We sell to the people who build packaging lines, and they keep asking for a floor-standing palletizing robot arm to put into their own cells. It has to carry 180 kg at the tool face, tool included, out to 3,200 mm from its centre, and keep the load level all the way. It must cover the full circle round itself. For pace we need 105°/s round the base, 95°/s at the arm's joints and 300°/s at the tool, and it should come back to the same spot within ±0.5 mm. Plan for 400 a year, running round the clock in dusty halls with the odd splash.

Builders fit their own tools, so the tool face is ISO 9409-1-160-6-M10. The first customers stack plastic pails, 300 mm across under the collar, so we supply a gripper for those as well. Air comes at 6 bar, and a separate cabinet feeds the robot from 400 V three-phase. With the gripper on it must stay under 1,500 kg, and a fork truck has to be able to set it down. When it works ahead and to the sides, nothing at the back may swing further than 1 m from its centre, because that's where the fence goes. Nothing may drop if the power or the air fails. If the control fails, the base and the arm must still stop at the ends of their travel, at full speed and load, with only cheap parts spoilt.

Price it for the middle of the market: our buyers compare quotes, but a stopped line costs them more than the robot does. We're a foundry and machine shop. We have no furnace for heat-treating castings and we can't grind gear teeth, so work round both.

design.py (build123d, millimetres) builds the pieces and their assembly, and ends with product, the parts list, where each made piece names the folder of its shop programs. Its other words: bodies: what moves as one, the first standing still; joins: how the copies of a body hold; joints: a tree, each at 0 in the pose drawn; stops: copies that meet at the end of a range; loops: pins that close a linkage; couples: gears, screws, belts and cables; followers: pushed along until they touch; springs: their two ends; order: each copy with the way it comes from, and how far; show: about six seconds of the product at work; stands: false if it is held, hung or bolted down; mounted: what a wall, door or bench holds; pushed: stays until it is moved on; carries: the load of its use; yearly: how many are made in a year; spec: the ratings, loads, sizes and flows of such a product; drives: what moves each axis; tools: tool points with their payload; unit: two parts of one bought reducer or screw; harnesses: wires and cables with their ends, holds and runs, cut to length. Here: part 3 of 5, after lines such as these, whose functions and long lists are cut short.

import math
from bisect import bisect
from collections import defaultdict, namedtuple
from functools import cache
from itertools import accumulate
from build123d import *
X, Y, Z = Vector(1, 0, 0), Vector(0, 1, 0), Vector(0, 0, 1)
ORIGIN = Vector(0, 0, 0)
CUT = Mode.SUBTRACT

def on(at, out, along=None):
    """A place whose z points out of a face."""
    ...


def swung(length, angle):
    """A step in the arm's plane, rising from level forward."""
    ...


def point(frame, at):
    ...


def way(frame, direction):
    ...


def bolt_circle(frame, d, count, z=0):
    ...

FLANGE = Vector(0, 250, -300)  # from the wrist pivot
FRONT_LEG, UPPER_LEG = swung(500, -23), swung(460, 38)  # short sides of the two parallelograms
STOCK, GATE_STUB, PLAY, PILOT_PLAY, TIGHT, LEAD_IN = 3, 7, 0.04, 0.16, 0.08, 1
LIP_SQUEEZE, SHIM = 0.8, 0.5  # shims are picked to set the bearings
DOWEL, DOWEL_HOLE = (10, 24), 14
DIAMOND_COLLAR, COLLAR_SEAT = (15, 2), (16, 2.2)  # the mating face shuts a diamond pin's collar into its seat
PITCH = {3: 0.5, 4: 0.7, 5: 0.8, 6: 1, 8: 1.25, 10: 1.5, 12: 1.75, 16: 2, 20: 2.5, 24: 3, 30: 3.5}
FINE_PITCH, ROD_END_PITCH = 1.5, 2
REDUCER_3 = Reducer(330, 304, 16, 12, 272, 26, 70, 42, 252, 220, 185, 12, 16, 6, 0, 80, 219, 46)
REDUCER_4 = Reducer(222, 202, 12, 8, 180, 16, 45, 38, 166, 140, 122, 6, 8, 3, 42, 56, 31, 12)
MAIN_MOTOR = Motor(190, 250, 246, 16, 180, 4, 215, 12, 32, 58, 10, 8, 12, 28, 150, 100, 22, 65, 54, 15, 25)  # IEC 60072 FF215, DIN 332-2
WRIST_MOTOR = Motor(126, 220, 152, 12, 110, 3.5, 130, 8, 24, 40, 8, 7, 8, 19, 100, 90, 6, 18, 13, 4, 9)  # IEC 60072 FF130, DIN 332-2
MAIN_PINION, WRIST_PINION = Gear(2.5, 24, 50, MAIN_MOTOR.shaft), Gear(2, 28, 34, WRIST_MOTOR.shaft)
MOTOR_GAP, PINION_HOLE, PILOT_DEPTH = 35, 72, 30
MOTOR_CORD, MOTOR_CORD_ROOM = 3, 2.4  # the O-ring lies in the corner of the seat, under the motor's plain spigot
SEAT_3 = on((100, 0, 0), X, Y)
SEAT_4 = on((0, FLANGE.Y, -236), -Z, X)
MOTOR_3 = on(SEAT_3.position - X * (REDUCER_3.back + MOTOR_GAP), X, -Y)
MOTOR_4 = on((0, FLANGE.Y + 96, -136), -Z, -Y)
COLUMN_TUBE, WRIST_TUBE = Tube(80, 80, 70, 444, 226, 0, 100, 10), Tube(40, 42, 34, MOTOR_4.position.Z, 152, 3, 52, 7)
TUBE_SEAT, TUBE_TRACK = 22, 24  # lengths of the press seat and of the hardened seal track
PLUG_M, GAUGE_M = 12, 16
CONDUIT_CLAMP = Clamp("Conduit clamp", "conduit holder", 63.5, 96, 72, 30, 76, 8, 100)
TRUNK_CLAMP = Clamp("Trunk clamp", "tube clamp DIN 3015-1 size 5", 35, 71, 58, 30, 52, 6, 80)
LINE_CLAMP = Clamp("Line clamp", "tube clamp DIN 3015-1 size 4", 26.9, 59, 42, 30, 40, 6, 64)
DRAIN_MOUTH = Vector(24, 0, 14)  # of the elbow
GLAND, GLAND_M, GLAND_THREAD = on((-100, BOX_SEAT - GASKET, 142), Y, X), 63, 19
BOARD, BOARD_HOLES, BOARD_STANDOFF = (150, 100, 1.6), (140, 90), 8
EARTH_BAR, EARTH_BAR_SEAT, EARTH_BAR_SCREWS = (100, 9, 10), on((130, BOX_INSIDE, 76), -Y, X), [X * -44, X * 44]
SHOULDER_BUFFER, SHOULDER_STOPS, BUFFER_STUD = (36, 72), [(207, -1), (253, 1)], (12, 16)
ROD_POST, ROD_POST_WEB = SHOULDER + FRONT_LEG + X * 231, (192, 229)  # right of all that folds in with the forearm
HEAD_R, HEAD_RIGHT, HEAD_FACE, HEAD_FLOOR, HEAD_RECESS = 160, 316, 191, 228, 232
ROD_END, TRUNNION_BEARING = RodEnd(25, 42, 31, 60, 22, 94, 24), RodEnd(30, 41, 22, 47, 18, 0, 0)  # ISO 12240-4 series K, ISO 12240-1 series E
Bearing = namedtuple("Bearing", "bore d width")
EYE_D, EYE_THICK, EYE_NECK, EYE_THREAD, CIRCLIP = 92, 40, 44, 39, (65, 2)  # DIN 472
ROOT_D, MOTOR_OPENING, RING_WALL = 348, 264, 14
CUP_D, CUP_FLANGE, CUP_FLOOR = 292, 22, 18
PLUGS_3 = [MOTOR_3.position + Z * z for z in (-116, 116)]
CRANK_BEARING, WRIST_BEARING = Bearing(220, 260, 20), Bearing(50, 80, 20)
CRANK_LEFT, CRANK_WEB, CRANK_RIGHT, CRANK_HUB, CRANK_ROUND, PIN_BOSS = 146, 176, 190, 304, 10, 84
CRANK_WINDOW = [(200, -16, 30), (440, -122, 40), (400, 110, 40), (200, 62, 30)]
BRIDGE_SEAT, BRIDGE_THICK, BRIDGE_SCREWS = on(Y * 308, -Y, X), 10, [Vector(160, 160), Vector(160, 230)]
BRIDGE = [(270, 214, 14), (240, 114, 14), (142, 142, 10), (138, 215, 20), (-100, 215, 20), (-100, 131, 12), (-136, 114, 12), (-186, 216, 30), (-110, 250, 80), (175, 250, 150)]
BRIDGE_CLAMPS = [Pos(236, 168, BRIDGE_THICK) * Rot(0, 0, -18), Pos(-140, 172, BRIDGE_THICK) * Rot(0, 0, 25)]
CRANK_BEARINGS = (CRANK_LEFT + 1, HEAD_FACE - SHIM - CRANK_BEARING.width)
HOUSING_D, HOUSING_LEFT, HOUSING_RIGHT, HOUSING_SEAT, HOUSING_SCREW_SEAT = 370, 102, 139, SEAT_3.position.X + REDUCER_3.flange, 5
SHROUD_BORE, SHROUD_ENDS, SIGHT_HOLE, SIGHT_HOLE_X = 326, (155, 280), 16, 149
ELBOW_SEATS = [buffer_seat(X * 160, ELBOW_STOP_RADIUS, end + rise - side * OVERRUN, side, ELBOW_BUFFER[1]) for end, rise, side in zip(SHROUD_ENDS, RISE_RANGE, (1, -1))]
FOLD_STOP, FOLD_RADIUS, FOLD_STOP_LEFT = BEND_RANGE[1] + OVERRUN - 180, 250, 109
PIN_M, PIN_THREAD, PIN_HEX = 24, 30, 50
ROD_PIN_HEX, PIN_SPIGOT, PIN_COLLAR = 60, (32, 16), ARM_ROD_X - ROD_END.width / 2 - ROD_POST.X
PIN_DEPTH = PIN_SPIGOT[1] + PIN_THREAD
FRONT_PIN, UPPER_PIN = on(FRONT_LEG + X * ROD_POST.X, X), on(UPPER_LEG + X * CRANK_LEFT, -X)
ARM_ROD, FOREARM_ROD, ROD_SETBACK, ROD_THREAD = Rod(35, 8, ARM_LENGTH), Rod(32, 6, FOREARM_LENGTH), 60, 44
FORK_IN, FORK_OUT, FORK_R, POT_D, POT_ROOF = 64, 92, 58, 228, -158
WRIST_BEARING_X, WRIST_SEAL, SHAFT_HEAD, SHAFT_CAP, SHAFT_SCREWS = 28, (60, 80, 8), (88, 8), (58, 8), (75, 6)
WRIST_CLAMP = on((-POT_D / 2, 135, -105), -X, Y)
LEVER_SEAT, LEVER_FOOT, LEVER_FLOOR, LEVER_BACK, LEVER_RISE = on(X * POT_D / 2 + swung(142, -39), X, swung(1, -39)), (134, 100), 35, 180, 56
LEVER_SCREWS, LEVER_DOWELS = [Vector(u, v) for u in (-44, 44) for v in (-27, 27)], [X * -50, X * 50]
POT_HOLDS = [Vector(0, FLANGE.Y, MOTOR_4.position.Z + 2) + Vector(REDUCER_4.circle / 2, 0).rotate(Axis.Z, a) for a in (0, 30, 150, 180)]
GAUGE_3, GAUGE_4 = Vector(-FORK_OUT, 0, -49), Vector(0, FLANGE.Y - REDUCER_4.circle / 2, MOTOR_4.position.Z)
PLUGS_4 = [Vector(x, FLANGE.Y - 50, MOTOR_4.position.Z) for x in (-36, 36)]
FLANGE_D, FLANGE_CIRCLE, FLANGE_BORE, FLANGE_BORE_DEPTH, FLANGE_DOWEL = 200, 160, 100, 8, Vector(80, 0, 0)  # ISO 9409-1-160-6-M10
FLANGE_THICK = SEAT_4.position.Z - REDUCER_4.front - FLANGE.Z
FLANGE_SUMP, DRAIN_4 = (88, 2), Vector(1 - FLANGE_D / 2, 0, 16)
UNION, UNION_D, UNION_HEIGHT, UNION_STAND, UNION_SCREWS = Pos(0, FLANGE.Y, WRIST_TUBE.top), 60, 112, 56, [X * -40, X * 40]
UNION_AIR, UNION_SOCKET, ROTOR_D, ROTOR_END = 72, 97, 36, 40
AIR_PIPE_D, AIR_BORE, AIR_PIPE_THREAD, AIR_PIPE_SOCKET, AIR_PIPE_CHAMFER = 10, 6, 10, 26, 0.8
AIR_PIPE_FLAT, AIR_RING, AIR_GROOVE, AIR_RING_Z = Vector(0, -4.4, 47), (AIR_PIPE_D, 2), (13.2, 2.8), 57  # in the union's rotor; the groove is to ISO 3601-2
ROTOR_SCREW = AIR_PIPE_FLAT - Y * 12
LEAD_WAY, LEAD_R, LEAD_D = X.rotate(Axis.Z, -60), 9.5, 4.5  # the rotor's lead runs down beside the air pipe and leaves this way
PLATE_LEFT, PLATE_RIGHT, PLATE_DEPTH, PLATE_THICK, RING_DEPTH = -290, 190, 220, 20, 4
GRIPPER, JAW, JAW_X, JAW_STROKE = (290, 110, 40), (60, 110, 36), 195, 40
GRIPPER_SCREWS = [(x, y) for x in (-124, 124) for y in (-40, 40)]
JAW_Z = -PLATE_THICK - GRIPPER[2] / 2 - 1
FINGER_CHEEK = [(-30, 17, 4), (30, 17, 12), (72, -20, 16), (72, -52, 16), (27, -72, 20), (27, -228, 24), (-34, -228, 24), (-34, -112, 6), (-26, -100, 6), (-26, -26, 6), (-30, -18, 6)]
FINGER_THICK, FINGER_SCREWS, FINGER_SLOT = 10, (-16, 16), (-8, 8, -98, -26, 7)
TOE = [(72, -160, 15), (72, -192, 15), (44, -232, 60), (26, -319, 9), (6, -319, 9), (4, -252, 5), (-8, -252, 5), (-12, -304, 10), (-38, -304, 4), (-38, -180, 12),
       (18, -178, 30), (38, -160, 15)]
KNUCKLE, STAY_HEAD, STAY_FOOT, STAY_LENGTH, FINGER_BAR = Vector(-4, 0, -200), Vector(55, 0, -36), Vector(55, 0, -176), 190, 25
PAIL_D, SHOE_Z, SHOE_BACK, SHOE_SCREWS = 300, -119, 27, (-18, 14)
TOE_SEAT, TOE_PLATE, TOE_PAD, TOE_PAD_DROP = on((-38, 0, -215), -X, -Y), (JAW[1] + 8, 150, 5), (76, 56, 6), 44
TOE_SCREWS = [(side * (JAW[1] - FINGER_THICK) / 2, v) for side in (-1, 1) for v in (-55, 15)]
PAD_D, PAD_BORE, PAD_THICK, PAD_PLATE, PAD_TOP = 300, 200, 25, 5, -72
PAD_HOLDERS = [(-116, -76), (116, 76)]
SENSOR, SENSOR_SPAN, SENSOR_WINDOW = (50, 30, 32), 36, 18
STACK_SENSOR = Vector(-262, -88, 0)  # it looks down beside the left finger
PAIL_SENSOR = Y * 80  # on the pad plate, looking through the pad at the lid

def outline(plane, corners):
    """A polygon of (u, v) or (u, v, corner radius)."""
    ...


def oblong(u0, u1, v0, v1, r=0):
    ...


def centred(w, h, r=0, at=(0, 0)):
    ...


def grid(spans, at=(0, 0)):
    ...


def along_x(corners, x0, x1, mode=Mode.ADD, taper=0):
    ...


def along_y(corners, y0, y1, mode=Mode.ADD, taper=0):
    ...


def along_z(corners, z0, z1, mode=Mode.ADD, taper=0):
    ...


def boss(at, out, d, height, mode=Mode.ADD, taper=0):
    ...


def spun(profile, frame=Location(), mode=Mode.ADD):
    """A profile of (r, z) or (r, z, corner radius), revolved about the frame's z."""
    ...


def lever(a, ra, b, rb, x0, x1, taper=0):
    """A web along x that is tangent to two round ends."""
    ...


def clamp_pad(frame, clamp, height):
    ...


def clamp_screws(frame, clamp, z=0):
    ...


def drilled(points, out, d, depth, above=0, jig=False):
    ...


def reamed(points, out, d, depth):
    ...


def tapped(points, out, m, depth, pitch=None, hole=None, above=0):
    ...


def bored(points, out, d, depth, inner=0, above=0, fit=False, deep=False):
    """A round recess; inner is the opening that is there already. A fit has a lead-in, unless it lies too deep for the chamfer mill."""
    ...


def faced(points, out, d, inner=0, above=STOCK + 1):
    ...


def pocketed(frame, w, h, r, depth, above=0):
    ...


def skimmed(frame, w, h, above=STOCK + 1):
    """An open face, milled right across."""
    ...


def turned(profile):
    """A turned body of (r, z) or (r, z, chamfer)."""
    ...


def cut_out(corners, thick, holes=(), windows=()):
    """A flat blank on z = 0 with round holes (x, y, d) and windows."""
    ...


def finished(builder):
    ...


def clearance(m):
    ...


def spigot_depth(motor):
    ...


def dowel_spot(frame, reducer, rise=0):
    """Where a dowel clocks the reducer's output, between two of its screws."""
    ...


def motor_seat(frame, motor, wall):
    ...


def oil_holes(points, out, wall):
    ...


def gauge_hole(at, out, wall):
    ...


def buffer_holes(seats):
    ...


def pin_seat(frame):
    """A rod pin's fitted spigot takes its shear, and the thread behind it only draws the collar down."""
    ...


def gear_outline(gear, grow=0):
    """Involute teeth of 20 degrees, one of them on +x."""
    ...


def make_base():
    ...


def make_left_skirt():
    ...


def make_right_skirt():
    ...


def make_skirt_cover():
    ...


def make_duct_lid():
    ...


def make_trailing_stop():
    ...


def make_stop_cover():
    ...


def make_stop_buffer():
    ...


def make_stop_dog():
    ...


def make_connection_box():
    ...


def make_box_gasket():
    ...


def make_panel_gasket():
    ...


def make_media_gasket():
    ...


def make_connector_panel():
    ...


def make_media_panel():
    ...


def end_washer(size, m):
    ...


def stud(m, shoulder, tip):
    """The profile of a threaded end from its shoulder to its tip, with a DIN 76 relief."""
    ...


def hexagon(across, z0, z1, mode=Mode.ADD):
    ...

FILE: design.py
HOUSING_GATE = X * (HOUSING_SEAT - STOCK) + swung(150, 0)
HOUSING_HOLDS = [X * HOUSING_LEFT + swung(*at) for at in ((173, 180), (173, 270), (212, 0))]  # fixture holes


@cache
def housing_casting():
    axis, parting, r, tip = on(ORIGIN, X, Y), HOUSING_GATE.X, HOUSING_D / 2, FOLD_RADIUS + 22
    flank = lambda x, corner: (r - 0.03 * abs(x - parting), x, corner)
    polar = lambda corners: [(*tuple(swung(radius, angle))[1:], corner) for radius, angle, corner in corners]
    with BuildPart() as horn:
        for x in (FOLD_STOP_LEFT, HOUSING_RIGHT):
            along_x(polar([(r - 30, -40, 0), (r + 4, FOLD_STOP, 16), (tip, FOLD_STOP, 8), (tip, FOLD_STOP + 12, 30), (r - 14, 46, 0)]), parting, x, taper=2)
        fillet(horn.edges().group_by(Axis.X)[0] + horn.edges().group_by(Axis.X)[-1], 4)
    with BuildPart() as part:
        spun([(0, HOUSING_LEFT), (r - 8, HOUSING_LEFT, 5), flank(HOUSING_LEFT + 12, 24), (r, parting), flank(HOUSING_RIGHT, 14), (0, HOUSING_RIGHT)], axis)
        add(horn.part)
        with BuildPart():  # the shroud closes the gap to the link arm behind the bell crank's hub
            spun([(SHROUD_BORE / 2, parting), (r, parting), flank(CRANK_RIGHT - 22, 80), (r - 6, CRANK_RIGHT, 8), (SHROUD_BORE / 2 + 2, CRANK_RIGHT, 3)], axis)
            along_x(polar([(0, 0, 0), *((2 * r, angle, 0) for angle in (SHROUD_ENDS[0], sum(SHROUD_ENDS) / 2, SHROUD_ENDS[1]))]), parting, CRANK_RIGHT + 1, Mode.INTERSECT, 1.5)
        flange, nose = REDUCER_3.d / 2 + 2, REDUCER_3.pilot / 2 - 2
        spun([(0, HOUSING_LEFT), (flange + 1, HOUSING_LEFT), (flange, parting), (nose, parting), (nose + 0.5, HOUSING_RIGHT), (0, HOUSING_RIGHT)], axis, CUT)
    return part.part


def make_gear_housing():
    wall = HOUSING_RIGHT - HOUSING_SEAT
    screws = bolt_circle(SEAT_3, REDUCER_3.circle, REDUCER_3.screws, REDUCER_3.flange + wall)
    with BuildPart() as part:
        add(housing_casting())
        drilled(HOUSING_HOLDS, -X, 8, CRANK_RIGHT - HOUSING_LEFT, jig=True)
        faced([HOUSING_GATE], -X, 30, above=HOUSING_GATE.X - HOUSING_LEFT + STOCK + 1)
        bored([X * HOUSING_GATE.X], -X, REDUCER_3.d + 2, STOCK, REDUCER_3.pilot - 4)
        bored([X * HOUSING_SEAT], -X, REDUCER_3.pilot + 2, wall + 1, REDUCER_3.pilot - 4)
        drilled(screws, X, 12.5, wall + 1)
        bored(screws, X, 20, wall - HOUSING_SCREW_SEAT, 12.5)
        for angle in ((k + 0.5) * 360 / REDUCER_3.screws for k in range(7, 12)):  # the screws under the shroud are checked through these
            drilled([X * SIGHT_HOLE_X + swung(HOUSING_D / 2, angle)], swung(1, angle), SIGHT_HOLE, (HOUSING_D - SHROUD_BORE) / 2 + 1)
    return finished(part)


CUP_LENGTH = REDUCER_3.back + MOTOR_GAP - RING_WALL

def make_backing_cup():
    with BuildPart() as part:
        spigot, bore, rim = MAIN_MOTOR.spigot / 2, REDUCER_3.pilot / 2, REDUCER_3.d / 2 - 1
        turned([(spigot, 0, 1), (CUP_D / 2, 0, 2), (CUP_D / 2, CUP_LENGTH - CUP_FLANGE - 8), (rim, CUP_LENGTH - CUP_FLANGE - 8, 1), (rim, CUP_LENGTH, 1), (bore, CUP_LENGTH, 1.5),
                (bore, CUP_FLOOR + 10), (PINION_HOLE / 2 + 8, CUP_FLOOR + 10), (PINION_HOLE / 2 + 8, spigot_depth(MAIN_MOTOR)), (spigot, spigot_depth(MAIN_MOTOR))])
        tapped(bolt_circle(Location(), REDUCER_3.circle, REDUCER_3.screws, CUP_LENGTH), Z, REDUCER_3.m, 23, hole=31)
        tapped(bolt_circle(Location(), MAIN_MOTOR.circle, 4), -Z, MAIN_MOTOR.m, 17, hole=21)
        oil_holes([point(MOTOR_3.inverse(), p) for p in PLUGS_3], -Z, 30)
    return finished(part)


HUB_START = SEAT_3.position.X + REDUCER_3.front
HUB_LENGTH = HEAD_FACE + REDUCER_3.recess - HUB_START


def make_elbow_hub():
    with BuildPart() as part:
        r, rim, shoulder = CRANK_BEARING.bore / 2 - 0.01, -REDUCER_3.recess, CRANK_BEARINGS[0] - HUB_START
        pilot, face = (CRANK_BEARING.bore - PILOT_PLAY) / 2, HUB_LENGTH - REDUCER_3.recess
        turned([(72, 0), (REDUCER_3.output / 2, 0), (REDUCER_3.output / 2, rim, 0.5), (r + 8, rim, 0.5), (r + 8, shoulder, 0.5), (r, shoulder), (r, face - SHIM),
                (pilot, face), (pilot, HUB_LENGTH, 1), (72, HUB_LENGTH, 1)])
        drilled(bolt_circle(Location(), REDUCER_3.out_circle, REDUCER_3.out_screws, HUB_LENGTH), Z, clearance(REDUCER_3.out_m), HUB_LENGTH + 1)
        reamed([(REDUCER_3.out_circle / 2, 0, HUB_LENGTH)], Z, DOWEL[0], HUB_LENGTH + 1)
    return finished(part)


def make_crank_shim():
    with BuildPart() as part:
        cut_out(CRANK_BEARING.bore + 16, SHIM, [(0, 0, CRANK_BEARING.bore + 0.4)])
    return finished(part)


@cache
def crank_casting():
    back, front, upper, post, r = CRANK_LEFT - STOCK, FRONT_LEG, UPPER_LEG, BRIDGE_SEAT.position.Y - STOCK - 1, PIN_BOSS / 2
    top, bottom = ([(*tuple(point(seat, (u, 0, STOCK + 1)))[1:], corner) for u, corner in ((-60, 0), (30, 16))] for seat in ELBOW_SEATS)
    with BuildPart() as part:
        along_x([*bottom, (front.Y + 50, front.Z - 60, r + 2), (front.Y + 26, 40, 700), (upper.Y + 36, upper.Z + 46, r + 2), (post, upper.Z + 46, r + 2), (post, 126, 70), *top[::-1]],
                back, CRANK_WEB, taper=3)
        along_x(CRANK_WINDOW, CRANK_WEB, back, CUT, 3)
        fillet(part.edges().group_by(Axis.X)[-1], CRANK_ROUND)
        with BuildPart():  # a rib rises to the plane of the arm rod, just ahead of the link arm's sweep
            lever(front / 2, 18, front, r - 8, CRANK_WEB - 4, ROD_POST.X - 2, 3)
            along_z([(back, 200), (CRANK_WEB - 2, 200), (ROD_POST.X - 3, 410), (ROD_POST.X - 3, 520), (back, 520)], -300, 0, Mode.INTERSECT)
        boss(front + X * back, X, PIN_BOSS + 2, ROD_POST.X + STOCK - back, taper=3)
        boss(FRONT_PIN.position + X * STOCK, -X, PIN_SPIGOT[0] - 2 * STOCK, 32, CUT, 8)
        boss(upper + X * back, X, PIN_BOSS, PIN_DEPTH + STOCK, taper=3)
        spun([(0, back), (CRANK_HUB / 2, back), (CRANK_HUB / 2 - 2, CRANK_RIGHT + STOCK, CRANK_ROUND), (0, CRANK_RIGHT + STOCK)], on(ORIGIN, X, Z))
        boss(X * back, X, CRANK_BEARING.d - 20, 60, CUT, -2)
    return part.part


CRANK_HOLDS = [Vector(CRANK_WEB, y, z) for y, z in ((174, 20), (200, -136), (452, -20), (372, 190))]  # fixture holes


def make_bell_crank():
    thick = CRANK_WEB - CRANK_LEFT + STOCK
    with BuildPart() as part:
        add(crank_casting())
        drilled(CRANK_HOLDS, X, 9, 36, jig=True)
        faced([X * CRANK_LEFT], -X, CRANK_HUB + 36, CRANK_BEARING.d - 20)
        faced([UPPER_PIN.position], -X, 2 * ROD_SETBACK + 16, above=GATE_STUB)  # wide, for the rod's lock nut
        faced([X * CRANK_RIGHT], X, CRANK_HUB + 6, CRANK_BEARING.d - 20)
        faced([FRONT_PIN.position], X, PIN_BOSS)
        bored([X * CRANK_LEFT], -X, CRANK_BEARING.d - 10, 30, CRANK_BEARING.d - 20)
        bored([X * CRANK_LEFT], -X, CRANK_BEARING.d - TIGHT, CRANK_BEARINGS[0] + CRANK_BEARING.width - CRANK_LEFT, CRANK_BEARING.d - 10, fit=True)
        bored([X * CRANK_RIGHT], X, CRANK_BEARING.d - TIGHT, CRANK_RIGHT - CRANK_BEARINGS[1], CRANK_BEARING.d - 20, fit=True)
        for pin in (FRONT_PIN, UPPER_PIN):
            pin_seat(pin)
        for seat in ELBOW_SEATS:
            middle = point(seat, (12, 0, 13))
            pocketed(on((CRANK_LEFT - STOCK, middle.Y, middle.Z), -X, way(seat, X)), 72, 26, 11, thick + 1)
        buffer_holes(ELBOW_SEATS)
        screws = [point(BRIDGE_SEAT, p) for p in BRIDGE_SCREWS]
        pocketed(on((CRANK_LEFT - STOCK, screws[0].Y - 13, (screws[0].Z + screws[1].Z) / 2), -X, Z), 150, 26, 11, thick + 1)
        tapped(screws, -Y, 10, 22)
    return finished(part)


def make_conduit_bridge():
    with BuildPart() as part:
        cut_out(BRIDGE, BRIDGE_THICK, [(p.X, p.Y, clearance(10)) for p in BRIDGE_SCREWS])
        tapped([p for frame in BRIDGE_CLAMPS for p in clamp_screws(frame, CONDUIT_CLAMP)], Z, CONDUIT_CLAMP.m, BRIDGE_THICK + 3)
    return finished(part)


def make_short_rod_pin():
    r, end, corner, (spigot, seated) = (ROD_END.bore - 0.02) / 2, PIN_COLLAR + ROD_END.width - 0.5, math.ceil(ROD_PIN_HEX / math.sqrt(3)), PIN_SPIGOT
    with BuildPart() as part:
        turned([*stud(PIN_M, -seated, -PIN_DEPTH)[::-1], ((spigot - PLAY) / 2, -seated, 1), ((spigot - PLAY) / 2, 0), (corner, 0), (corner, PIN_COLLAR - 1),
                (17, PIN_COLLAR - 1), (17, PIN_COLLAR), (r, PIN_COLLAR), (r, end, 1), (0, end)])
        hexagon(ROD_PIN_HEX, -PIN_DEPTH, end, Mode.INTERSECT)
        tapped([Z * end], Z, WRIST_MOTOR.end_screw, 17)
    return finished(part)


def levelling_rod(rod):
    with BuildPart() as part:
        spun(oblong(rod.d / 2 - rod.wall, rod.d / 2, ROD_SETBACK, rod.centres - ROD_SETBACK))
        tapped([Z * ROD_SETBACK], -Z, ROD_END.m, ROD_THREAD, ROD_END_PITCH)
        tapped([Z * (rod.centres - ROD_SETBACK)], Z, ROD_END.m, ROD_THREAD, ROD_END_PITCH)
    return finished(part)


def make_arm_rod():
    return levelling_rod(ARM_ROD)


def make_forearm_rod():
    return levelling_rod(FOREARM_ROD)


# ======== Wrist
@cache
def wrist_outside():
    seat, top, axis = SEAT_4.position.Z - STOCK, MOTOR_4.position.Z, Pos(0, FLANGE.Y)
    with BuildPart() as part:
        for side in (1, -1):
            with BuildPart() as cheek:
                x0, x1 = sorted((side * (FORK_IN + 2), side * (FORK_OUT - 2)))
                lever(ORIGIN, FORK_R + 5, Vector(0, FLANGE.Y - 40, -172), 52, x0, x1)
                fillet(cheek.edges().group_by(Axis.X)[0] + cheek.edges().group_by(Axis.X)[-1], 5)
            boss(X * side * FORK_IN, X * side, 2 * FORK_R - 40, 10)
            boss(X * side * (FORK_OUT + STOCK), X * -side, 2 * FORK_R + 4, 12, taper=-3)
        extrude(outline(Plane(LEVER_SEAT).offset(STOCK), centred(*LEVER_FOOT, 20)), -32, taper=-2)
        spun([(0, seat), (POT_D / 2, seat), (POT_D / 2, top + 2, 8), (0, top + 2)], axis)
        spun([(0, -208), (PINION_HOLE / 2 + 10, -200, 12), (PINION_HOLE / 2 + 12, -160, 8), (WRIST_MOTOR.corners / 2 + 2, -157, 5), (WRIST_MOTOR.corners / 2 + 2, top + STOCK), (0, top + STOCK)], Pos(0, MOTOR_4.position.Y))
        clamp_pad(WRIST_CLAMP, LINE_CLAMP, 30)
    return part.part


@cache
def wrist_casting():
    seat, top, axis, bore = SEAT_4.position.Z - STOCK, MOTOR_4.position.Z, Pos(0, FLANGE.Y), REDUCER_4.pilot / 2
    with BuildPart() as part:
        add(wrist_outside())
        spun([(0, seat), (bore - STOCK, seat), (bore - STOCK, POT_ROOF, 6), (WRIST_TUBE.bore / 2, POT_ROOF), (WRIST_TUBE.bore / 2, top + 5), (0, top + 5)], axis, CUT)
        boss(MOTOR_4.position + Z * 5, -Z, PINION_HOLE - 2 * STOCK, 50, CUT)
    return part.part


def make_wrist_housing():
    with BuildPart() as part:
        add(wrist_casting())
        drilled(POT_HOLDS, Z, 9, 60, jig=True)
        drilled([(p.X, p.Y, SEAT_4.position.Z - STOCK) for p in POT_HOLDS], -Z, 9, 50, jig=True)
        faced([SEAT_4.position], -Z, POT_D + 6, REDUCER_4.pilot - 2 * STOCK)
        bored([SEAT_4.position], -Z, REDUCER_4.pilot, REDUCER_4.back + 2, REDUCER_4.pilot - 2 * STOCK, fit=True)
        tapped(bolt_circle(SEAT_4, REDUCER_4.circle, REDUCER_4.screws), -Z, REDUCER_4.m, 17)
        faced([MOTOR_4.position], Z, WRIST_MOTOR.corners + 6)
        faced([UNION.position], Z, 106, WRIST_TUBE.bore)
        bored([UNION.position], Z, WRIST_TUBE.seat, TUBE_SEAT + 1, WRIST_TUBE.bore, fit=True)
        tapped([point(UNION, p) for p in UNION_SCREWS], Z, 6, 13)
        motor_seat(MOTOR_4, WRIST_MOTOR, 48)
        faced([*PLUGS_4, GAUGE_4], Z, 24)
        oil_holes(PLUGS_4, Z, 24)
        gauge_hole(GAUGE_4, Z, 20)
        drilled([GAUGE_4 - Z * 20], Z, 8, 82)
        for side in (X, -X):
            faced([side * FORK_OUT], side, 2 * FORK_R + 10)
            bored([side * FORK_OUT], side, WRIST_SEAL[0], FORK_OUT - FORK_IN + 1, fit=True)
        tapped(bolt_circle(on(X * FORK_OUT, X, Y), *SHAFT_SCREWS), X, 6, 15)
        skimmed(LEVER_SEAT, LEVER_FOOT[0] + 4, LEVER_FOOT[1] + 4, GATE_STUB)
        tapped([point(LEVER_SEAT, p) for p in LEVER_SCREWS], X, 16, 36, hole=40)
        bored([point(LEVER_SEAT, LEVER_DOWELS[1])], X, *COLLAR_SEAT)
        reamed([point(LEVER_SEAT, p) for p in LEVER_DOWELS], X, DOWEL[0], DOWEL_HOLE)
        gauge_hole(GAUGE_3, -X, 30)
        tapped(clamp_screws(WRIST_CLAMP, LINE_CLAMP), -X, LINE_CLAMP.m, 13)
    return finished(part)


@cache
def lever_casting():
    face, back = LEVER_SEAT.position.X - STOCK, Plane(LEVER_SEAT).offset(LEVER_BACK - LEVER_SEAT.position.X)
    foot, span = LEVER_SEAT.position, UPPER_LEG + X * LEVER_SEAT.position.X - LEVER_SEAT.position
    with BuildPart() as part:
        ends = [point(LEVER_SEAT, (side * LEVER_FOOT[0] / 2, 0)) for side in (-1, 1)] + [UPPER_LEG + way(LEVER_SEAT, X) * side * (PIN_BOSS / 2 - 10) for side in (1, -1)]
        along_x([(p.Y, p.Z) for p in ends], LEVER_BACK, CRANK_LEFT + 6, taper=3)
        with BuildPart():  # its rib falls away before the rod swings by
            lever(foot, 16, foot + span * 0.86, 14, LEVER_BACK, face + 6, 3)
            split(bisect_by=Plane(Vector(CRANK_LEFT + 7, 0, 0) + UPPER_LEG - span * 0.1, z_dir=X - swung(0.11, LEVER_RISE)))
        extrude(outline(back, centred(LEVER_FOOT[0] + 5, LEVER_FOOT[1] + 5, 22)), face - LEVER_BACK, taper=2)
        boss(UPPER_LEG + X * LEVER_BACK, -X, PIN_BOSS - 4, LEVER_BACK - CRANK_LEFT + STOCK, taper=3)
        boss(UPPER_LEG + X * LEVER_BACK, X, PIN_BOSS - 20, CRANK_LEFT + PIN_DEPTH - LEVER_BACK, taper=20)
    return part.part


def make_wrist_lever():
    with BuildPart() as part:
        add(lever_casting())
        back = LEVER_BACK - LEVER_SEAT.position.X
        skimmed(LEVER_SEAT * Rot(180, 0, 0), LEVER_FOOT[0] + 4, LEVER_FOOT[1] + 4)
        drilled([point(LEVER_SEAT, p) for p in LEVER_SCREWS], -X, clearance(16), LEVER_FLOOR + 1)
        reamed([point(LEVER_SEAT, p) for p in LEVER_DOWELS], -X, DOWEL[0], DOWEL_HOLE)
        bored([point(LEVER_SEAT, p + Z * back) for p in LEVER_SCREWS], X, 32, back - LEVER_FLOOR)
        faced([UPPER_PIN.position], -X, PIN_BOSS)
        pin_seat(UPPER_PIN)
    return finished(part)


def make_wrist_shaft():
    """Its head is screwed to the right cheek; the cap bears on the left sleeve only, which floats in its cheek."""
    with BuildPart() as part:
        r, length = (WRIST_BEARING.bore - 0.02) / 2, 2 * FORK_OUT - SHIM
        turned([(0, -SHAFT_HEAD[1]), (SHAFT_HEAD[0] / 2, -SHAFT_HEAD[1], 1.5), (SHAFT_HEAD[0] / 2, 0), (r, 0), (r, length, 1.5), (0, length)])
        tapped([Z * length], Z, 10, 24)
        drilled(bolt_circle(Location(), *SHAFT_SCREWS, -SHAFT_HEAD[1]), -Z, clearance(6), SHAFT_HEAD[1] + 1)
    return finished(part)


def make_wrist_shaft_cap():
    return end_washer(SHAFT_CAP, 10)


def make_wrist_sleeve():
    with BuildPart() as part:
        turned(oblong(WRIST_BEARING.bore / 2, (WRIST_SEAL[0] - PLAY) / 2, 0, FORK_OUT - WRIST_BEARING_X - WRIST_BEARING.width, 1))
    return finished(part)


FLANGE_SCREW_SEAT, FLANGE_SEAL = 10, FLANGE_THICK - FLANGE_SUMP[1] - WRIST_TUBE.seal_width


def make_tool_flange():
    with BuildPart() as part:
        top, hole, sump, floor = FLANGE_THICK + REDUCER_4.recess, WRIST_TUBE.d / 2 + 1, FLANGE_SUMP[0] / 2, FLANGE_THICK - FLANGE_SUMP[1]
        turned([(FLANGE_BORE / 2, 0, 1), (FLANGE_D / 2, 0, 1), (FLANGE_D / 2, 20), (FLANGE_D / 2 + 7, 20, 0.5), (FLANGE_D / 2 + 7, top, 0.5), (REDUCER_4.output / 2, top, 0.5),
                (REDUCER_4.output / 2, FLANGE_THICK), (sump, FLANGE_THICK), (sump, floor), (WRIST_TUBE.seal / 2, floor, 0.5), (WRIST_TUBE.seal / 2, FLANGE_SEAL), (hole, FLANGE_SEAL),
                (hole, FLANGE_BORE_DEPTH), (FLANGE_BORE / 2, FLANGE_BORE_DEPTH)])
        screws = bolt_circle(Location(), REDUCER_4.out_circle, REDUCER_4.out_screws)
        drilled(screws, -Z, clearance(REDUCER_4.out_m), FLANGE_THICK + 1)
        bored(screws, -Z, 15, FLANGE_SCREW_SEAT, 9)
        tapped(bolt_circle(Location(), FLANGE_CIRCLE, 6), -Z, 10, 19)
        reamed([FLANGE_DOWEL], -Z, 10, 12)
        reamed([dowel_spot(SEAT_4, REDUCER_4) - FLANGE], Z, DOWEL[0], DOWEL_HOLE)
        faced([DRAIN_4], -X, 19, above=9)
        oil_holes([DRAIN_4], -X, 9 - DRAIN_4.X - sump)
        drilled([(5 - sump, 0, floor)], Z, 7, floor - DRAIN_4.Z)
        drilled([(0, -REDUCER_4.circle / 2, top)], Z, 6, 1)  # zero notch
    return finished(part)


AIR_PIPE_FOOT = FLANGE.Z - PLATE_THICK - AIR_PIPE_THREAD
AIR_PIPE_LENGTH = UNION.position.Z + ROTOR_END + AIR_PIPE_SOCKET - 2 - AIR_PIPE_FOOT


def make_air_pipe():  # it feeds the gripper, and turns the union's rotor by a flat below the O-ring
    with BuildPart() as part:
        turned([(AIR_BORE / 2, 0), (AIR_PIPE_D / 2, 0, AIR_PIPE_CHAMFER), (AIR_PIPE_D / 2, AIR_PIPE_LENGTH, AIR_PIPE_CHAMFER), (AIR_BORE / 2, AIR_PIPE_LENGTH)])
        pocketed(on((0, -AIR_PIPE_D / 2, UNION.position.Z + AIR_PIPE_FLAT.Z - AIR_PIPE_FOOT), -Y, X), 16, 8, 3.5, AIR_PIPE_D / 2 + AIR_PIPE_FLAT.Y)
    return finished(part)


# ======== Gripper
PLATE_SCREW_SEAT, PLATE_HOLE = 10.5, 76
RING_HEIGHT, RING_ROOF = RING_DEPTH + FLANGE_BORE_DEPTH - 0.3, 3


def sensor_screws(at, z):
    return [at + (side * SENSOR_SPAN / 2, 0, z) for side in (-1, 1)]


def make_gripper_plate():
    with BuildPart() as part:
        cut_out(oblong(PLATE_LEFT, PLATE_RIGHT, -PLATE_DEPTH / 2, PLATE_DEPTH / 2, 20), PLATE_THICK, [(0, 0, PLATE_HOLE)])
        drilled([STACK_SENSOR + Z * PLATE_THICK], Z, SENSOR_WINDOW, PLATE_THICK + 1)
        bored([Z * PLATE_THICK], Z, FLANGE_BORE, RING_DEPTH, PLATE_HOLE, fit=True)
        pocketed(on(LEAD_WAY * 62, -Z, LEAD_WAY), 70, 10, 4.5, 10)  # for the gripper's lead
        drilled([(x, y, PLATE_THICK) for x, y in GRIPPER_SCREWS], Z, clearance(8), PLATE_THICK + 1)
        drilled(bolt_circle(Location(), FLANGE_CIRCLE, 6, PLATE_THICK), Z, clearance(10), PLATE_THICK + 1)
        bored(bolt_circle(Location(), FLANGE_CIRCLE, 6), -Z, 18, PLATE_SCREW_SEAT, 11)
        reamed([FLANGE_DOWEL + Z * PLATE_THICK], Z, 10, PLATE_THICK + 1)
        tapped([(x, y, PLATE_THICK) for x, y in PAD_HOLDERS], Z, 20, PLATE_THICK + 4, FINE_PITCH)
        tapped(sensor_screws(STACK_SENSOR, PLATE_THICK), Z, 4, 10)
    return finished(part)


def make_centring_ring():  # its roof steadies the air pipe and holds the lead off the wrist tube
    with BuildPart() as part:
        r, roof = (FLANGE_BORE - PLAY) / 2, RING_HEIGHT - RING_ROOF
        turned([(40, 0, 0.8), (r, 0, 0.8), (r, RING_HEIGHT, 0.8), (clearance(AIR_PIPE_D) / 2, RING_HEIGHT), (clearance(AIR_PIPE_D) / 2, roof), (40, roof)])
        drilled([LEAD_WAY * LEAD_R + Z * RING_HEIGHT], Z, LEAD_D, RING_ROOF + 1)
    return finished(part)


def make_finger_cheek():
    holes = [*((x, 0, 10) for x in FINGER_SCREWS), *((p.X, p.Z, 10) for p in (STAY_HEAD, KNUCKLE))]
    with BuildPart() as part:
        cut_out(FINGER_CHEEK, FINGER_THICK, [(x, y, clearance(m)) for x, y, m in holes], [oblong(*FINGER_SLOT)])
        drilled([(x, SHOE_Z, FINGER_THICK) for x in SHOE_SCREWS], Z, clearance(5), FINGER_THICK + 1)
    return finished(part)


def make_collar_shoe():
    with BuildSketch() as blank:
        add(outline(Plane.XY, oblong(-JAW_X, SHOE_BACK, -JAW[1] / 2, JAW[1] / 2)))
        with Locations((-JAW_X, 0)):
            Circle(PAIL_D / 2, mode=CUT)
        fillet(blank.vertices().filter_by(lambda v: abs(v.Y) > 1), 3)
    with BuildPart() as part:
        cut_out(blank.sketch, FINGER_THICK)
        for side in (Y, -Y):
            tapped([side * JAW[1] / 2 + (x, 0, FINGER_THICK / 2) for x in SHOE_SCREWS], side, 5, 12)
    return finished(part)


def make_toe_lever():
    with BuildPart() as part:
        cut_out(TOE, FINGER_THICK, [(p.X, p.Z, clearance(10)) for p in (KNUCKLE, STAY_FOOT)])
        tapped([(TOE_SEAT.position.X, TOE_SEAT.position.Z + v, FINGER_THICK / 2) for u, v in TOE_SCREWS if u > 0], -X, 5, 13)
    return finished(part)


def make_toe_plate():
    with BuildPart() as part:
        cut_out(centred(*TOE_PLATE[:2], 12), TOE_PLATE[2], [(u, v, clearance(5)) for u, v in TOE_SCREWS])
    return finished(part)


def make_toe_pad():
    with BuildPart() as part:
        cut_out(centred(*TOE_PAD[:2], 8), TOE_PAD[2])
    return finished(part)


def finger_bar(length):
    """A spacer across y, with a hole for the stay."""
    with BuildPart() as part:
        Box(FINGER_BAR, length, FINGER_BAR)
        drilled([Z * FINGER_BAR / 2], Z, clearance(10), FINGER_BAR + 1)
        for side in (Y, -Y):
            tapped([side * length / 2], side, 10, 18)
    return finished(part)


def make_cheek_bar():
    return finger_bar(JAW[1])


def make_toe_bar():
    return finger_bar(JAW[1] - 2 * FINGER_THICK)


def make_pad_plate():
    with BuildPart() as part:
        cut_out(PAD_D, PAD_PLATE, [(0, 0, 120), (PAIL_SENSOR.X, PAIL_SENSOR.Y, SENSOR_WINDOW), *((x, y, clearance(8)) for x, y in PAD_HOLDERS)])
        tapped(sensor_screws(PAIL_SENSOR, PAD_PLATE), Z, 4, PAD_PLATE + 2)
    return finished(part)


def make_lid_pad():
    with BuildPart() as part:
        cut_out(PAD_D + 10, PAD_THICK, [(0, 0, PAD_BORE), *((x, y, 18) for x, y in PAD_HOLDERS)])
    return finished(part)


# ======== Standard parts
def ring(bore, d, z0, z1):
    with BuildPart() as part:
        spun(oblong(bore / 2, d / 2, z0, z1))
    return finished(part)


def make_screw(standard, m, length):
    head, key = {3: (5.5, 2.5), 4: (7, 3), 5: (8.5, 4), 6: (10, 5), 8: (13, 6), 10: (16, 8), 12: (18, 10), 16: (24, 14), 20: (30, 17)}[m]
    shank = [(0, -length), (m / 2, -length, 0.6)]
    with BuildPart() as part:
        if standard == "ISO4762":
            turned([*shank, (m / 2, 0), (head / 2, 0), (head / 2, m, m / 10), (0, m)])
            hexagon(key, 0.45 * m, m, CUT)
        elif standard == "ISO10642":
            turned([*shank, (m / 2, -0.62 * m), (1.12 * m, 0), (0, 0)])
            hexagon({8: 5, 10: 6, 12: 8}[m], -0.4 * m, 0, CUT)
        else:
            turned([*shank, (m / 2, 0, 0.6), (0, 0)])
            hexagon(m / 2, -m / 2, 0, CUT)
    return finished(part)


def make_tapping_screw():
    with BuildPart() as part:
        turned([(0, -9.5), (0.4, -9.5), (2.1, -6.1), (2.1, 0), (4, 0), (4, 3.5, 1.4), (0, 3.5)])
        for size in ((4, 1), (1, 4)):
            along_z(centred(*size), 1.6, 3.5, CUT)
    return finished(part)


NUT = {6: (10, 5.2), 10: (16, 8.4), 16: (24, 14.8), 20: (30, 18), 24: (36, 21.5)}
WASHER = {6: (6.4, 12, 1.6), 16: (17, 30, 3), 20: (21, 37, 3), 24: (25, 44, 4)}
TOOTHED = {5: (5.3, 10, 0.6), 6: (6.4, 11, 0.7)}


def make_nut(m, thin=False, collar=0):
    across, height = NUT[m][0], m / 2 if thin else NUT[m][1]
    with BuildPart() as part:
        turned([(m / 2, 0), (across * 0.6, 0, across / 10), (across * 0.6, height, across / 10), (m / 2, height)])
        hexagon(across, 0, height, Mode.INTERSECT)
        if collar:
            spun([(m / 2, height), (0.47 * across, height), (0.4 * across, height + collar), (m / 2, height + collar)])
    return finished(part)


def make_rod(d, z0, z1):
    with BuildPart() as part:
        turned([(0, z0), (d / 2, z0, 0.6), (d / 2, z1, 0.6), (0, z1)])
    return finished(part)


def make_diamond_pin():
    """Its free half, 0.05 under size, bears on two lands 1.8 wide across y, and floats 0.13 either way along x."""
    d, length = DOWEL
    shank, head = (d + 0.02) / 2, (d - 0.05) / 2  # the shank is p6
    collar, under = DIAMOND_COLLAR[0] / 2, length / 2 - COLLAR_SEAT[1]
    over = under + DIAMOND_COLLAR[1]
    with BuildPart() as part:
        turned([(0, 0), (shank, 0, 0.6), (shank, under), (collar, under), (collar, over), (head, over), (head, length, 0.6), (0, length)])
        for side in (-1, 1):
            along_z([(side * x, y) for x, y in ((0.2, -6), (4, 0), (0.2, 6), (d, 6), (d, -6))], length / 2, length, CUT)
    return finished(part)


def make_circlip():
    with BuildPart() as part:
        spun(oblong(CIRCLIP[0] / 2 - 5.5, CIRCLIP[0] / 2, 0, CIRCLIP[1]))
        along_z(oblong(-6, 6, 0, CIRCLIP[0]), 0, CIRCLIP[1], CUT)
    return finished(part)


def make_o_ring(bore, cord):
    with BuildPart() as part:
        Torus((bore + cord) / 2, cord / 2)
    return finished(part)


def make_lip_seal(bore, d, width):
    with BuildPart() as part:
        spun([(bore / 2, 0), (d / 2, 0), (d / 2, width), (d / 2 - 2, width), (d / 2 - 2, 2), (bore / 2 + 2, 2), (bore / 2 + 2, width - 2), (bore / 2, width - 2)])
    return finished(part)


def make_bearing_ring(bearing, outer):
    """The outer ring carries the rolling elements, which run in the inner ring's groove."""
    a, b, w = bearing.bore / 2, bearing.d / 2, bearing.width
    land, groove = a + 0.42 * (b - a), a + 0.25 * (b - a)
    with BuildPart() as part:
        if outer:
            spun([(b, 0), (b, w), (land + 2, w), (land + 2, 0.7 * w), (groove + 0.03, 0.7 * w), (groove + 0.03, 0.3 * w), (land + 2, 0.3 * w), (land + 2, 0)])
        else:
            spun([(a, 0), (land, 0), (land, 0.3 * w - 0.03), (groove, 0.3 * w - 0.03), (groove, 0.7 * w + 0.03), (land, 0.7 * w + 0.03), (land, w), (a, w)])
    return finished(part)


def make_rod_end(end):
    with BuildPart() as part:
        spun([(0, -end.head_width / 2), (end.head / 2, -end.head_width / 2, 5), (end.head / 2, end.head_width / 2, 5), (0, end.head_width / 2)], on(ORIGIN, X, -Z))
        spun([(0, end.head / 2 - 8), (9, end.head / 2 - 8), (end.m / 2, end.head / 2 + 6), (end.m / 2, end.length), (0, end.length)] if end.m > end.head_width
             else oblong(0, end.m / 2, end.head / 2 - 8, end.length))
        spun(ball_profile(end, 0.04), on(ORIGIN, X, -Z), CUT)
    return finished(part)


def ball_profile(end, play=0):
    side, half = end.bore / 2 + 3 + play, end.head_width / 2 - 1
    return [(0, -end.width / 2), (side, -end.width / 2), (side, -half), (end.ball / 2 + 1 + play, 0, end.ball / 4), (side, half), (side, end.width / 2), (0, end.width / 2)]


def make_spherical_race(end):
    with BuildPart() as part:
        boss(X * -end.head_width / 2, X, end.head + PLAY / 2, end.head_width)
        spun(ball_profile(end, 0.04), on(ORIGIN, X, -Z), CUT)
    return finished(part)


def make_rod_end_ring(end):
    with BuildPart() as part:
        spun(ball_profile(end), on(ORIGIN, X, -Z))
        boss(X * -end.width, X, end.bore, 2 * end.width, CUT)
    return finished(part)


def make_clamp(clamp):
    with BuildPart() as part:
        along_z(centred(clamp.length, clamp.width, 8), 0, clamp.height)
        boss((-clamp.length, 0, clamp.height / 2), X, clamp.bore, 2 * clamp.length, CUT)
        for at in clamp_screws(Location(), clamp):
            boss(at, Z, clearance(clamp.m), clamp.height, CUT)
            boss(at + Z * clamp_seat(clamp), Z, 1.75 * clamp.m, clamp.height, CUT)
    return finished(part)


def clamp_screw_length(clamp):
    return 5 * round(clamp.height / 5)


def clamp_seat(clamp):
    return clamp_screw_length(clamp) - 1.6 * clamp.m


def make_drain_elbow():
    with BuildPart() as part:
        turned([(0, -10), (PLUG_M / 2, -10, 0.8), (PLUG_M / 2, 0), (8, 0), (8, 23, 2), (0, 23)])
        hexagon(17, 0, 5)
        boss(DRAIN_MOUTH, -X, 15, DRAIN_MOUTH.X)
        boss(DRAIN_MOUTH, -X, 7, DRAIN_MOUTH.X, CUT)
        boss(Z * -10, Z, 8, 29, CUT)
    return finished(part)


def make_gland():
    with BuildPart() as part:
        turned([(0, -GLAND_THREAD), (GLAND_M / 2, -GLAND_THREAD, 1), (GLAND_M / 2, 0), (33, 0), (33, 36, 3), (0, 36)])
        hexagon(70, 0, 10)
        Hole(TRUNK_CLAMP.bore / 2)
    return finished(part)


def make_gland_nut():
    with BuildPart() as part:
        hexagon(70, 0, 7)
        Hole(GLAND_M / 2)
    return finished(part)


def make_oil_plug():
    with BuildPart() as part:
        turned([(0, -10), (PLUG_M / 2, -10, 0.8), (PLUG_M / 2, 0), (8.5, 0), (8.5, 3, 0.5), (0, 3)])
        hexagon(6, -4, 3, CUT)
    return finished(part)


def make_gauge(reach):
    with BuildPart() as part:
        turned([(0, -reach), (3, -reach, 2), (3, -12), (GAUGE_M / 2, -12, 1), (GAUGE_M / 2, 0), (10, 0), (10, 24, 2), (0, 24)])
        hexagon(20, 0, 8)
    return finished(part)


def make_standoff():
    with BuildPart() as part:
        hexagon(5.5, 0, BOARD_STANDOFF)
        boss(ORIGIN, -Z, 3, 6)
        boss(Z * BOARD_STANDOFF, -Z, 3, 6, CUT)
    return finished(part)


def make_earth_bar():
    with BuildPart() as part:
        cut_out(centred(*EARTH_BAR[:2]), EARTH_BAR[2], [(p.X, 0, clearance(4)) for p in EARTH_BAR_SCREWS])
    return finished(part)


def make_board():
    with BuildPart() as part:
        cut_out(centred(*BOARD[:2]), BOARD[2], [(x, y, 3.2) for x, y in grid(BOARD_HOLES)])
    return finished(part)


def make_heavy_connector(holes, hood):
    with BuildPart() as part:
        along_z(centred(43, holes[1] + 10, 4), 0, 4)
        along_z(centred(43, holes[1] - 10, 5), 4, hood, taper=2)
        along_z(centred(34, holes[1] - 20, 3), 0, -12)
        for x, y in grid(holes):
            boss((x, y, 0), Z, clearance(4), 4, CUT)
        for side in (-1, 1):
            along_z(centred(51, 16, 3, (0, side * holes[1] / 4)), 8, min(hood - 4, 40))
    return finished(part)


def make_round_socket(bore):
    with BuildPart() as part:
        turned([(0, -18), (10, -18, 1), (10, 0), (12, 0), (12, 26, 1), (9, 26), (9, 14), (0, 14)])
        hexagon(27, 0, 6)
        if bore:
            Hole(bore / 2)
    return finished(part)

# ======== Servomotors, from the flange face toward the shaft
def motor_rooms(motor):
    """Ends of the stator pack and of the brake, the stator's diameter and the bearings."""
    back = motor.cap_length - motor.length
    return (back + 24, -38), (back - 52, back - 14), motor.size - 22, Bearing(motor.shaft + 3, 2 * motor.shaft + 8, 16)


def motor_socket(motor, power):
    """The mouth of the angled M23 socket; the plug comes out along y."""
    return Vector(motor.cap / 2 + 20, 22, (66 if power else 24) - motor.length)


def octagon(across, corner, r=4):
    a = across / 2
    return [(u, v, r) for u, v in [(a, corner - a), (a, a - corner), (a - corner, a), (corner - a, a), (-a, a - corner), (-a, corner - a), (corner - a, -a), (a - corner, -a)]]


def motor_ring(motor):
    return motor.spigot - 2 * MOTOR_CORD, MOTOR_CORD


def make_motor_housing(motor):
    pack, brake, stator, bearing = motor_rooms(motor)
    back = motor.cap_length - motor.length
    with BuildPart() as part:
        along_z(centred(motor.size, motor.size), -motor.flange, 0)
        boss(ORIGIN, -Z, motor.corners, motor.flange, Mode.INTERSECT)
        boss(ORIGIN, Z, motor.spigot - PILOT_PLAY, motor.spigot_height)
        boss(-Z, Z, motor.spigot - 20, 6, CUT)
        along_z(octagon(motor.size - 4, 0.3 * motor.size), back, -motor.flange)
        for z0, z1 in ((back, back + 22), (back + 24, -motor.flange - 26), (-motor.flange - 24, -motor.flange)):
            along_z(octagon(motor.size - 1, 0.3 * motor.size + 1), z0, z1)
        for at in bolt_circle(Location(), motor.circle, 4):
            boss(at, -Z, clearance(motor.m), motor.flange, CUT)
            boss(at - Z * motor.flange, -Z, 2 * motor.m, motor.length, CUT)
        along_z(octagon(motor.cap, 0.2 * motor.cap), 8 - motor.length, back)
        spun([(0, 9 - motor.length), (0.42 * motor.cap, 9 - motor.length), (0.4 * motor.cap, -motor.length, 3), (0.12 * motor.cap, -motor.length),
              (0.11 * motor.cap, -8 - motor.length, 2), (0, -8 - motor.length)])
        for power in (True, False):
            mouth = motor_socket(motor, power)
            along_x(centred(28, 28, 4, (0, mouth.Z)), motor.cap / 2 - 1, mouth.X + 14)
            boss(mouth, -Y, 23, 10)
        neck, seat, front = bearing.bore / 2 + 0.3, bearing.d / 2, -4 - bearing.width
        spun([(0, 6), (neck, 6), (neck, -4), (seat, -4), (seat, front), (stator / 2 - 6, front), (stator / 2 - 6, pack[1]), (stator / 2, pack[1]), (stator / 2, pack[0]),
              (stator / 2 - 6, pack[0]), (stator / 2 - 6, back + 6), (seat, back + 6), (seat, back - 10), (neck + 6, back - 10), (neck + 6, brake[1]), (0.42 * motor.cap, brake[1]),
              (0.42 * motor.cap, brake[0]), (26, brake[0]), (26, 10 - motor.length), (0, 10 - motor.length)], mode=CUT)
    return finished(part)


def make_motor_stator(motor):
    (a, b), _, d, _ = motor_rooms(motor)
    with BuildPart() as part:
        spun([(0.32 * d, a), (0.34 * d, a), (0.34 * d, a - 15, 4), (d / 2 - 7, a - 15, 4), (d / 2 - 7, a), (d / 2, a), (d / 2, b), (d / 2 - 7, b), (d / 2 - 7, b + 15, 4),
              (0.34 * d, b + 15, 4), (0.34 * d, b), (0.32 * d, b)])
    return finished(part)


def key_outline(motor):
    return oblong(-motor.key / 2, motor.key / 2, 4, motor.shaft_length - 4, motor.key / 2 - 0.1)


def make_motor_rotor(motor):
    (a, b), _, d, bearing = motor_rooms(motor)
    back, end, r = motor.cap_length - motor.length, motor.shaft_length - 0.5, bearing.bore / 2
    with BuildPart() as part:
        spun([(0, 14 - motor.length), (8, 14 - motor.length), (8, back - 54), (r, back - 54), (r, back + 6.1), (r + 4, back + 6.1), (r + 4, a), (0.32 * d - 0.7, a), (0.32 * d - 0.7, b),
              (r + 4, b), (r + 4, -20.1), (r, -20.1), (r, 0), (motor.shaft / 2 - 0.01, 0), (motor.shaft / 2 - 0.01, end), (0, end)])
        boss(Z * end, -Z, motor.end_screw, motor.end_depth, CUT)
        along_x(key_outline(motor), motor.shaft / 2 + 3 - motor.key_height, motor.shaft, CUT)
    return finished(part)


def make_key(motor):
    with BuildPart() as part:
        along_x(key_outline(motor), motor.shaft / 2 + 3 - motor.key_height, motor.shaft / 2 + 3)
    return finished(part)


# ======== Cycloidal reducers, from the case's seat toward the output
Layers = namedtuple("Layers", "gears rear discs front bearing cranks crank_d pillar_d")
ECCENTRIC = 1.5


def layers(r):
    small = r.d < 300
    gears, rear, front = (14, 12, 30) if small else (24, 18, 42)
    return Layers(-r.back, gears - r.back, gears + rear - r.back, r.front - front, rear, (r.bore + r.input) // 4 - 2, r.pilot // 11, r.pilot // 7)


def reducer_ring(r):
    return r.pilot - 5, 3


def crank_axes(r, start=0):
    return [Vector(layers(r).cranks, 0).rotate(Axis.Z, start + a) for a in (0, 120, 240)]


RING_GROOVE = -22


def make_reducer_case(r):
    at, pilot, nose = layers(r), (r.pilot - PILOT_PLAY) / 2, r.front - r.recess - 2
    with BuildPart() as part:
        turned([(r.bore / 2, -r.back), (pilot, -r.back, 2), (pilot, 0), (r.d / 2, 0, 1), (r.d / 2, r.flange, 1), (pilot, r.flange), (pilot, nose, 1), (r.bore / 2, nose),
                (r.bore / 2, at.front), (r.bore / 2 - 4, at.front), (r.bore / 2 - 4, at.discs), (r.bore / 2, at.discs)])
        spun(oblong(reducer_ring(r)[0] / 2, r.pilot / 2, RING_GROOVE - 2, RING_GROOVE + 2), mode=CUT)
        with Locations(bolt_circle(Location(), r.circle, r.screws, r.flange) + [Vector(0, r.circle / 2, r.flange)] * (r is REDUCER_4)):
            Hole(clearance(r.m) / 2, r.flange)
    return finished(part)


def output_ring(r):
    return r.out_circle - 2 * r.out_m - 10, 3


def make_reducer_carrier(r):
    at, centre, out = layers(r), r.input / 2 + 0.05, (r.output - PILOT_PLAY) / 2
    with BuildPart() as part:
        spun([(centre, at.rear), (out, at.rear), (out, at.discs), (centre + 4, at.discs), (centre + 4, at.discs - 5), (centre, at.discs - 5)])
        turned([(centre if r.hollow else 0, at.front), (out, at.front), (out, r.front, 1), (centre if r.hollow else 0, r.front)])
        for axis in crank_axes(r, 60):
            boss(axis + Z * at.discs, Z, at.pillar_d, at.front - at.discs)
        for axis in crank_axes(r):
            boss(axis + Z * at.rear, Z, at.crank_d, at.front + 8 - at.rear, CUT)
        with Locations(bolt_circle(Location(), r.out_circle, r.out_screws, r.front)):
            Hole(r.out_m / 2, 2 * r.out_m - 2)
        boss(dowel_spot(Location(), r), -Z, DOWEL[0], DOWEL_HOLE, CUT)
        if r.hollow:
            bore, cord = output_ring(r)
            spun(oblong(bore / 2 - 0.5, bore / 2 + cord + 0.5, r.front - 2.4, r.front), mode=CUT)
    return finished(part)


def disc_width(r):
    return (layers(r).front - layers(r).discs) / 2


def make_cycloid_disc(r):
    at = layers(r)
    with BuildPart() as part:
        cut_out(r.bore - 12, disc_width(r) - 0.4, [(0, 0, r.input + 12), *((p.X, p.Y, at.crank_d + 8) for p in crank_axes(r)),
                                                  *((p.X, p.Y, at.pillar_d + 5 * ECCENTRIC) for p in crank_axes(r, 60))])
    return finished(part)


def make_reducer_crank(r):
    at = layers(r)
    with BuildPart() as part:
        boss(Z * (at.rear - 11), Z, 2 * at.cranks - r.input - 0.4, 10)
        boss(Z * (at.rear - 1), Z, at.crank_d, at.front + 9 - at.rear)
        for k, side in enumerate((1, -1)):
            boss((side * ECCENTRIC, 0, at.discs + k * disc_width(r)), Z, at.crank_d + 8, disc_width(r))
    return finished(part)


def make_reducer_input(r, gear=None, hub=None):
    at, outside = layers(r), r.input / 2
    collars = [(outside, at.rear - 0.9), (outside + 3, at.rear - 0.9), (outside + 3, at.rear - 0.1), (outside, at.rear - 0.1), (outside, at.discs - 4.9), (outside + 3, at.discs - 4.9),
               (outside + 3, at.discs - 1), (outside, at.discs - 1)]
    with BuildPart() as part:
        if r.hollow:
            face, spigot = -r.back - hub.rise, (gear.bore - PLAY) / 2
            spun([(r.hollow / 2, face - 6), (spigot, face - 6), (spigot, face), (hub.d / 2, face), (hub.d / 2, 2 - r.back), (outside, 2 - r.back), *collars, (outside, r.front - 12), (r.hollow / 2, r.front - 12)])
            for p in bolt_circle(Location(), hub.circle, hub.screws, face):
                boss(p, Z, hub.m, hub.rise + 2, CUT)
        else:
            spun([(35, -r.back - 4), (outside, -r.back - 4), *collars[:-1], (35, at.discs - 1)])
            boss(Z * (-r.back - 4), Z, r.input - 2, 26)
            extrude(Pos(0, 0, -r.back - 4) * gear_outline(MAIN_PINION, 0.12), 26, dir=Z, mode=CUT)
            boss(Z * (-r.back - 4), Z, MAIN_PINION.module * (MAIN_PINION.teeth - 1.5), 26, CUT)
    return finished(part)


# ======== Gripper parts
JAW_RODS = (16, -38)


def make_gripper_body():
    w, depth, h = GRIPPER
    with BuildPart() as part:
        along_x(oblong(-depth / 2, depth / 2, -PLATE_THICK - h, -PLATE_THICK, 4), -w / 2, w / 2)
        for side in (1, -1):
            for y in JAW_RODS:
                boss((side * w / 2, side * y, JAW_Z - 4), X * -side, 16.1, 30, CUT)
                boss((side * (JAW_X - 70), side * y, JAW_Z - 4), X * -side, 20.1, JAW_STROKE + 60, CUT)
        for x, y in GRIPPER_SCREWS:
            boss((x, y, -PLATE_THICK), -Z, 8, 13, CUT)
        boss(Z * -PLATE_THICK, -Z, AIR_PIPE_D, AIR_PIPE_THREAD + 2, CUT)
    return finished(part)


def make_gripper_jaw():
    w, depth, h = JAW
    with BuildPart() as part:
        along_y(centred(w, h, 3), -depth / 2, depth / 2)
        for y in JAW_RODS:
            boss((0, y, -4), -X, 16, 100)
            boss((-70 - JAW_STROKE / 2, y, -4), -X, 20, 60)
        for x in FINGER_SCREWS:
            for side in (Y, -Y):
                boss(X * x + side * depth / 2, -side, 10, 18, CUT)
    return finished(part)


def make_pad_holder():
    with BuildPart() as part:
        turned([(4, PAD_TOP), (7, PAD_TOP), (7, -22), (10, -22, 1), (10, 0), (13, 0), (13, 36, 2), (8, 36), (8, 62, 2), (0, 62), (0, PAD_TOP + 14), (4, PAD_TOP + 14)])
        hexagon(30, 0, 10)
    return finished(part)


def rotor_profile(play=0):
    r, top = ROTOR_D / 2 + play, UNION_HEIGHT - 8 + play
    return [(0, ROTOR_END), (r, ROTOR_END), (r, UNION_STAND + 24 - play), (r + 4, UNION_STAND + 24 - play), (r + 4, top), (0, top)]


def make_union_stator():
    with BuildPart() as part:
        turned([(0, UNION_STAND), (UNION_D / 2, UNION_STAND), (UNION_D / 2, UNION_HEIGHT, 3), (0, UNION_HEIGHT)])
        for side, at in zip((-1, 1), UNION_SCREWS):
            along_y([(side * x, z) for x, z in ((26, 0), (48, 0), (48, 5), (31, 5), (31, UNION_STAND + 6), (26, UNION_STAND + 6))], -12, 12)
            boss(at, Z, clearance(6), 5, CUT)
        spun(rotor_profile(0.05), mode=CUT)
        boss(Z * (UNION_AIR - 4), Z, ROTOR_D + 6, 8, CUT)
        boss(Z * UNION_AIR, -X, AIR_BORE, UNION_D, CUT)
    return finished(part)


def make_union_rotor():
    with BuildPart() as part:
        spun(rotor_profile())
        boss(Z * ROTOR_END, Z, AIR_PIPE_D + 0.1, AIR_PIPE_SOCKET, CUT)
        boss(Z * (AIR_RING_Z - AIR_GROOVE[1] / 2), Z, *AIR_GROOVE, CUT)
        boss(Z * ROTOR_END, Z, AIR_BORE + 1, UNION_AIR + 4 - ROTOR_END, CUT)
        boss(Z * UNION_AIR, -X, AIR_BORE, ROTOR_D, CUT)
        boss(Z * ROTOR_SCREW.Z, -Y, 5, ROTOR_D, CUT)
    return finished(part)


def make_sensor():
    with BuildPart() as part:
        along_z(centred(*SENSOR[:2], 4), 0, 8)
        along_z(centred(26, SENSOR[1], 4), 8, SENSOR[2])
        for side in (-1, 1):
            boss(X * side * SENSOR_SPAN / 2, Z, clearance(4), 8, CUT)
    return finished(part)


# ======== Pieces
ORANGE, BLACK, STEEL = "#e2661c paint", "#161616 paint", "steel"
IRON, CAST_ALU, ALU, SHEET, MILD, C45, CRMO, CASE = ("ductile iron", "aluminium A356", "aluminium 6061-T6", "steel DC01", "structural steel S355", "steel C45",
                                                      "alloy steel 42CrMo4", "case-hardening steel 16MnCr5")
NYLON = "PA6"
PIECES, MAKERS = {}, {}
# The pins' 42CrMo4 is bought quenched and tempered. The gears' flanks are not ground after hardening
# The A356 castings go out to be solution treated and aged to T6 before they are machined: the shop has no furnace for it
# Screws are class 10.9 and, like the threaded pins, go in with threadlocker; only their threads are listed


def thread(male, d, start, end, pitch=None):
    return {"male": male, "d": d, "pitch": pitch or PITCH[d], "from": list(Vector(start)), "to": list(Vector(end))}


def made(name, maker, material, finish, **more):
    PIECES[name], MAKERS[name] = {"folder": maker.__name__[5:], "material": material, "finish": finish, **more}, (maker,)


def bought(name, sold_as, maker, *sizes, **more):
    PIECES[name], MAKERS[name] = {"bought": sold_as, **more}, (maker, *sizes)
    return name


@cache
def shape(name):
    maker, *sizes = MAKERS[name]
    return maker(*sizes).solid()


def pin_threads(length):
    return [thread(True, PIN_M, Z * (-length - 2 * PITCH[PIN_M]), Z * (-length - PIN_THREAD))]


def pin_seat_threads(*pins):
    return [thread(False, PIN_M, point(pin, Z * -PIN_SPIGOT[1]), point(pin, Z * -PIN_DEPTH)) for pin in pins]


def seat_threads(seats):
    return [thread(False, BUFFER_STUD[0], seat.position, point(seat, Z * -BUFFER_STUD[1])) for seat in seats]


BUFFER_THREADS = [thread(True, BUFFER_STUD[0], Z * -2 * PITCH[BUFFER_STUD[0]], Z * -BUFFER_STUD[1])]

made("Base", make_base, IRON, ORANGE)
made("Left skirt", make_left_skirt, "ABS", "#242424 plastic")
made("Right skirt", make_right_skirt, "ABS", "#242424 plastic")
made("Skirt cover", make_skirt_cover, "ABS", "#242424 plastic")
made("Duct lid", make_duct_lid, SHEET, BLACK)
made("Trailing stop", make_trailing_stop, CRMO, "blackened steel")
made("Stop cover", make_stop_cover, MILD, "zinc steel")
made("Stop buffer", make_stop_buffer, NYLON, "black plastic")
made("Stop dog", make_stop_dog, CRMO, "blackened steel")
made("Connection box", make_connection_box, CAST_ALU, BLACK)
made("Box gasket", make_box_gasket, "foam", "black rubber")
made("Connector panel", make_connector_panel, MILD, BLACK)
made("Panel gasket", make_panel_gasket, "foam", "black rubber")  # closed-cell EPDM, like the other gaskets
made("Media panel", make_media_panel, MILD, "#2a2a2a paint")
made("Media gasket", make_media_gasket, "foam", "black rubber")
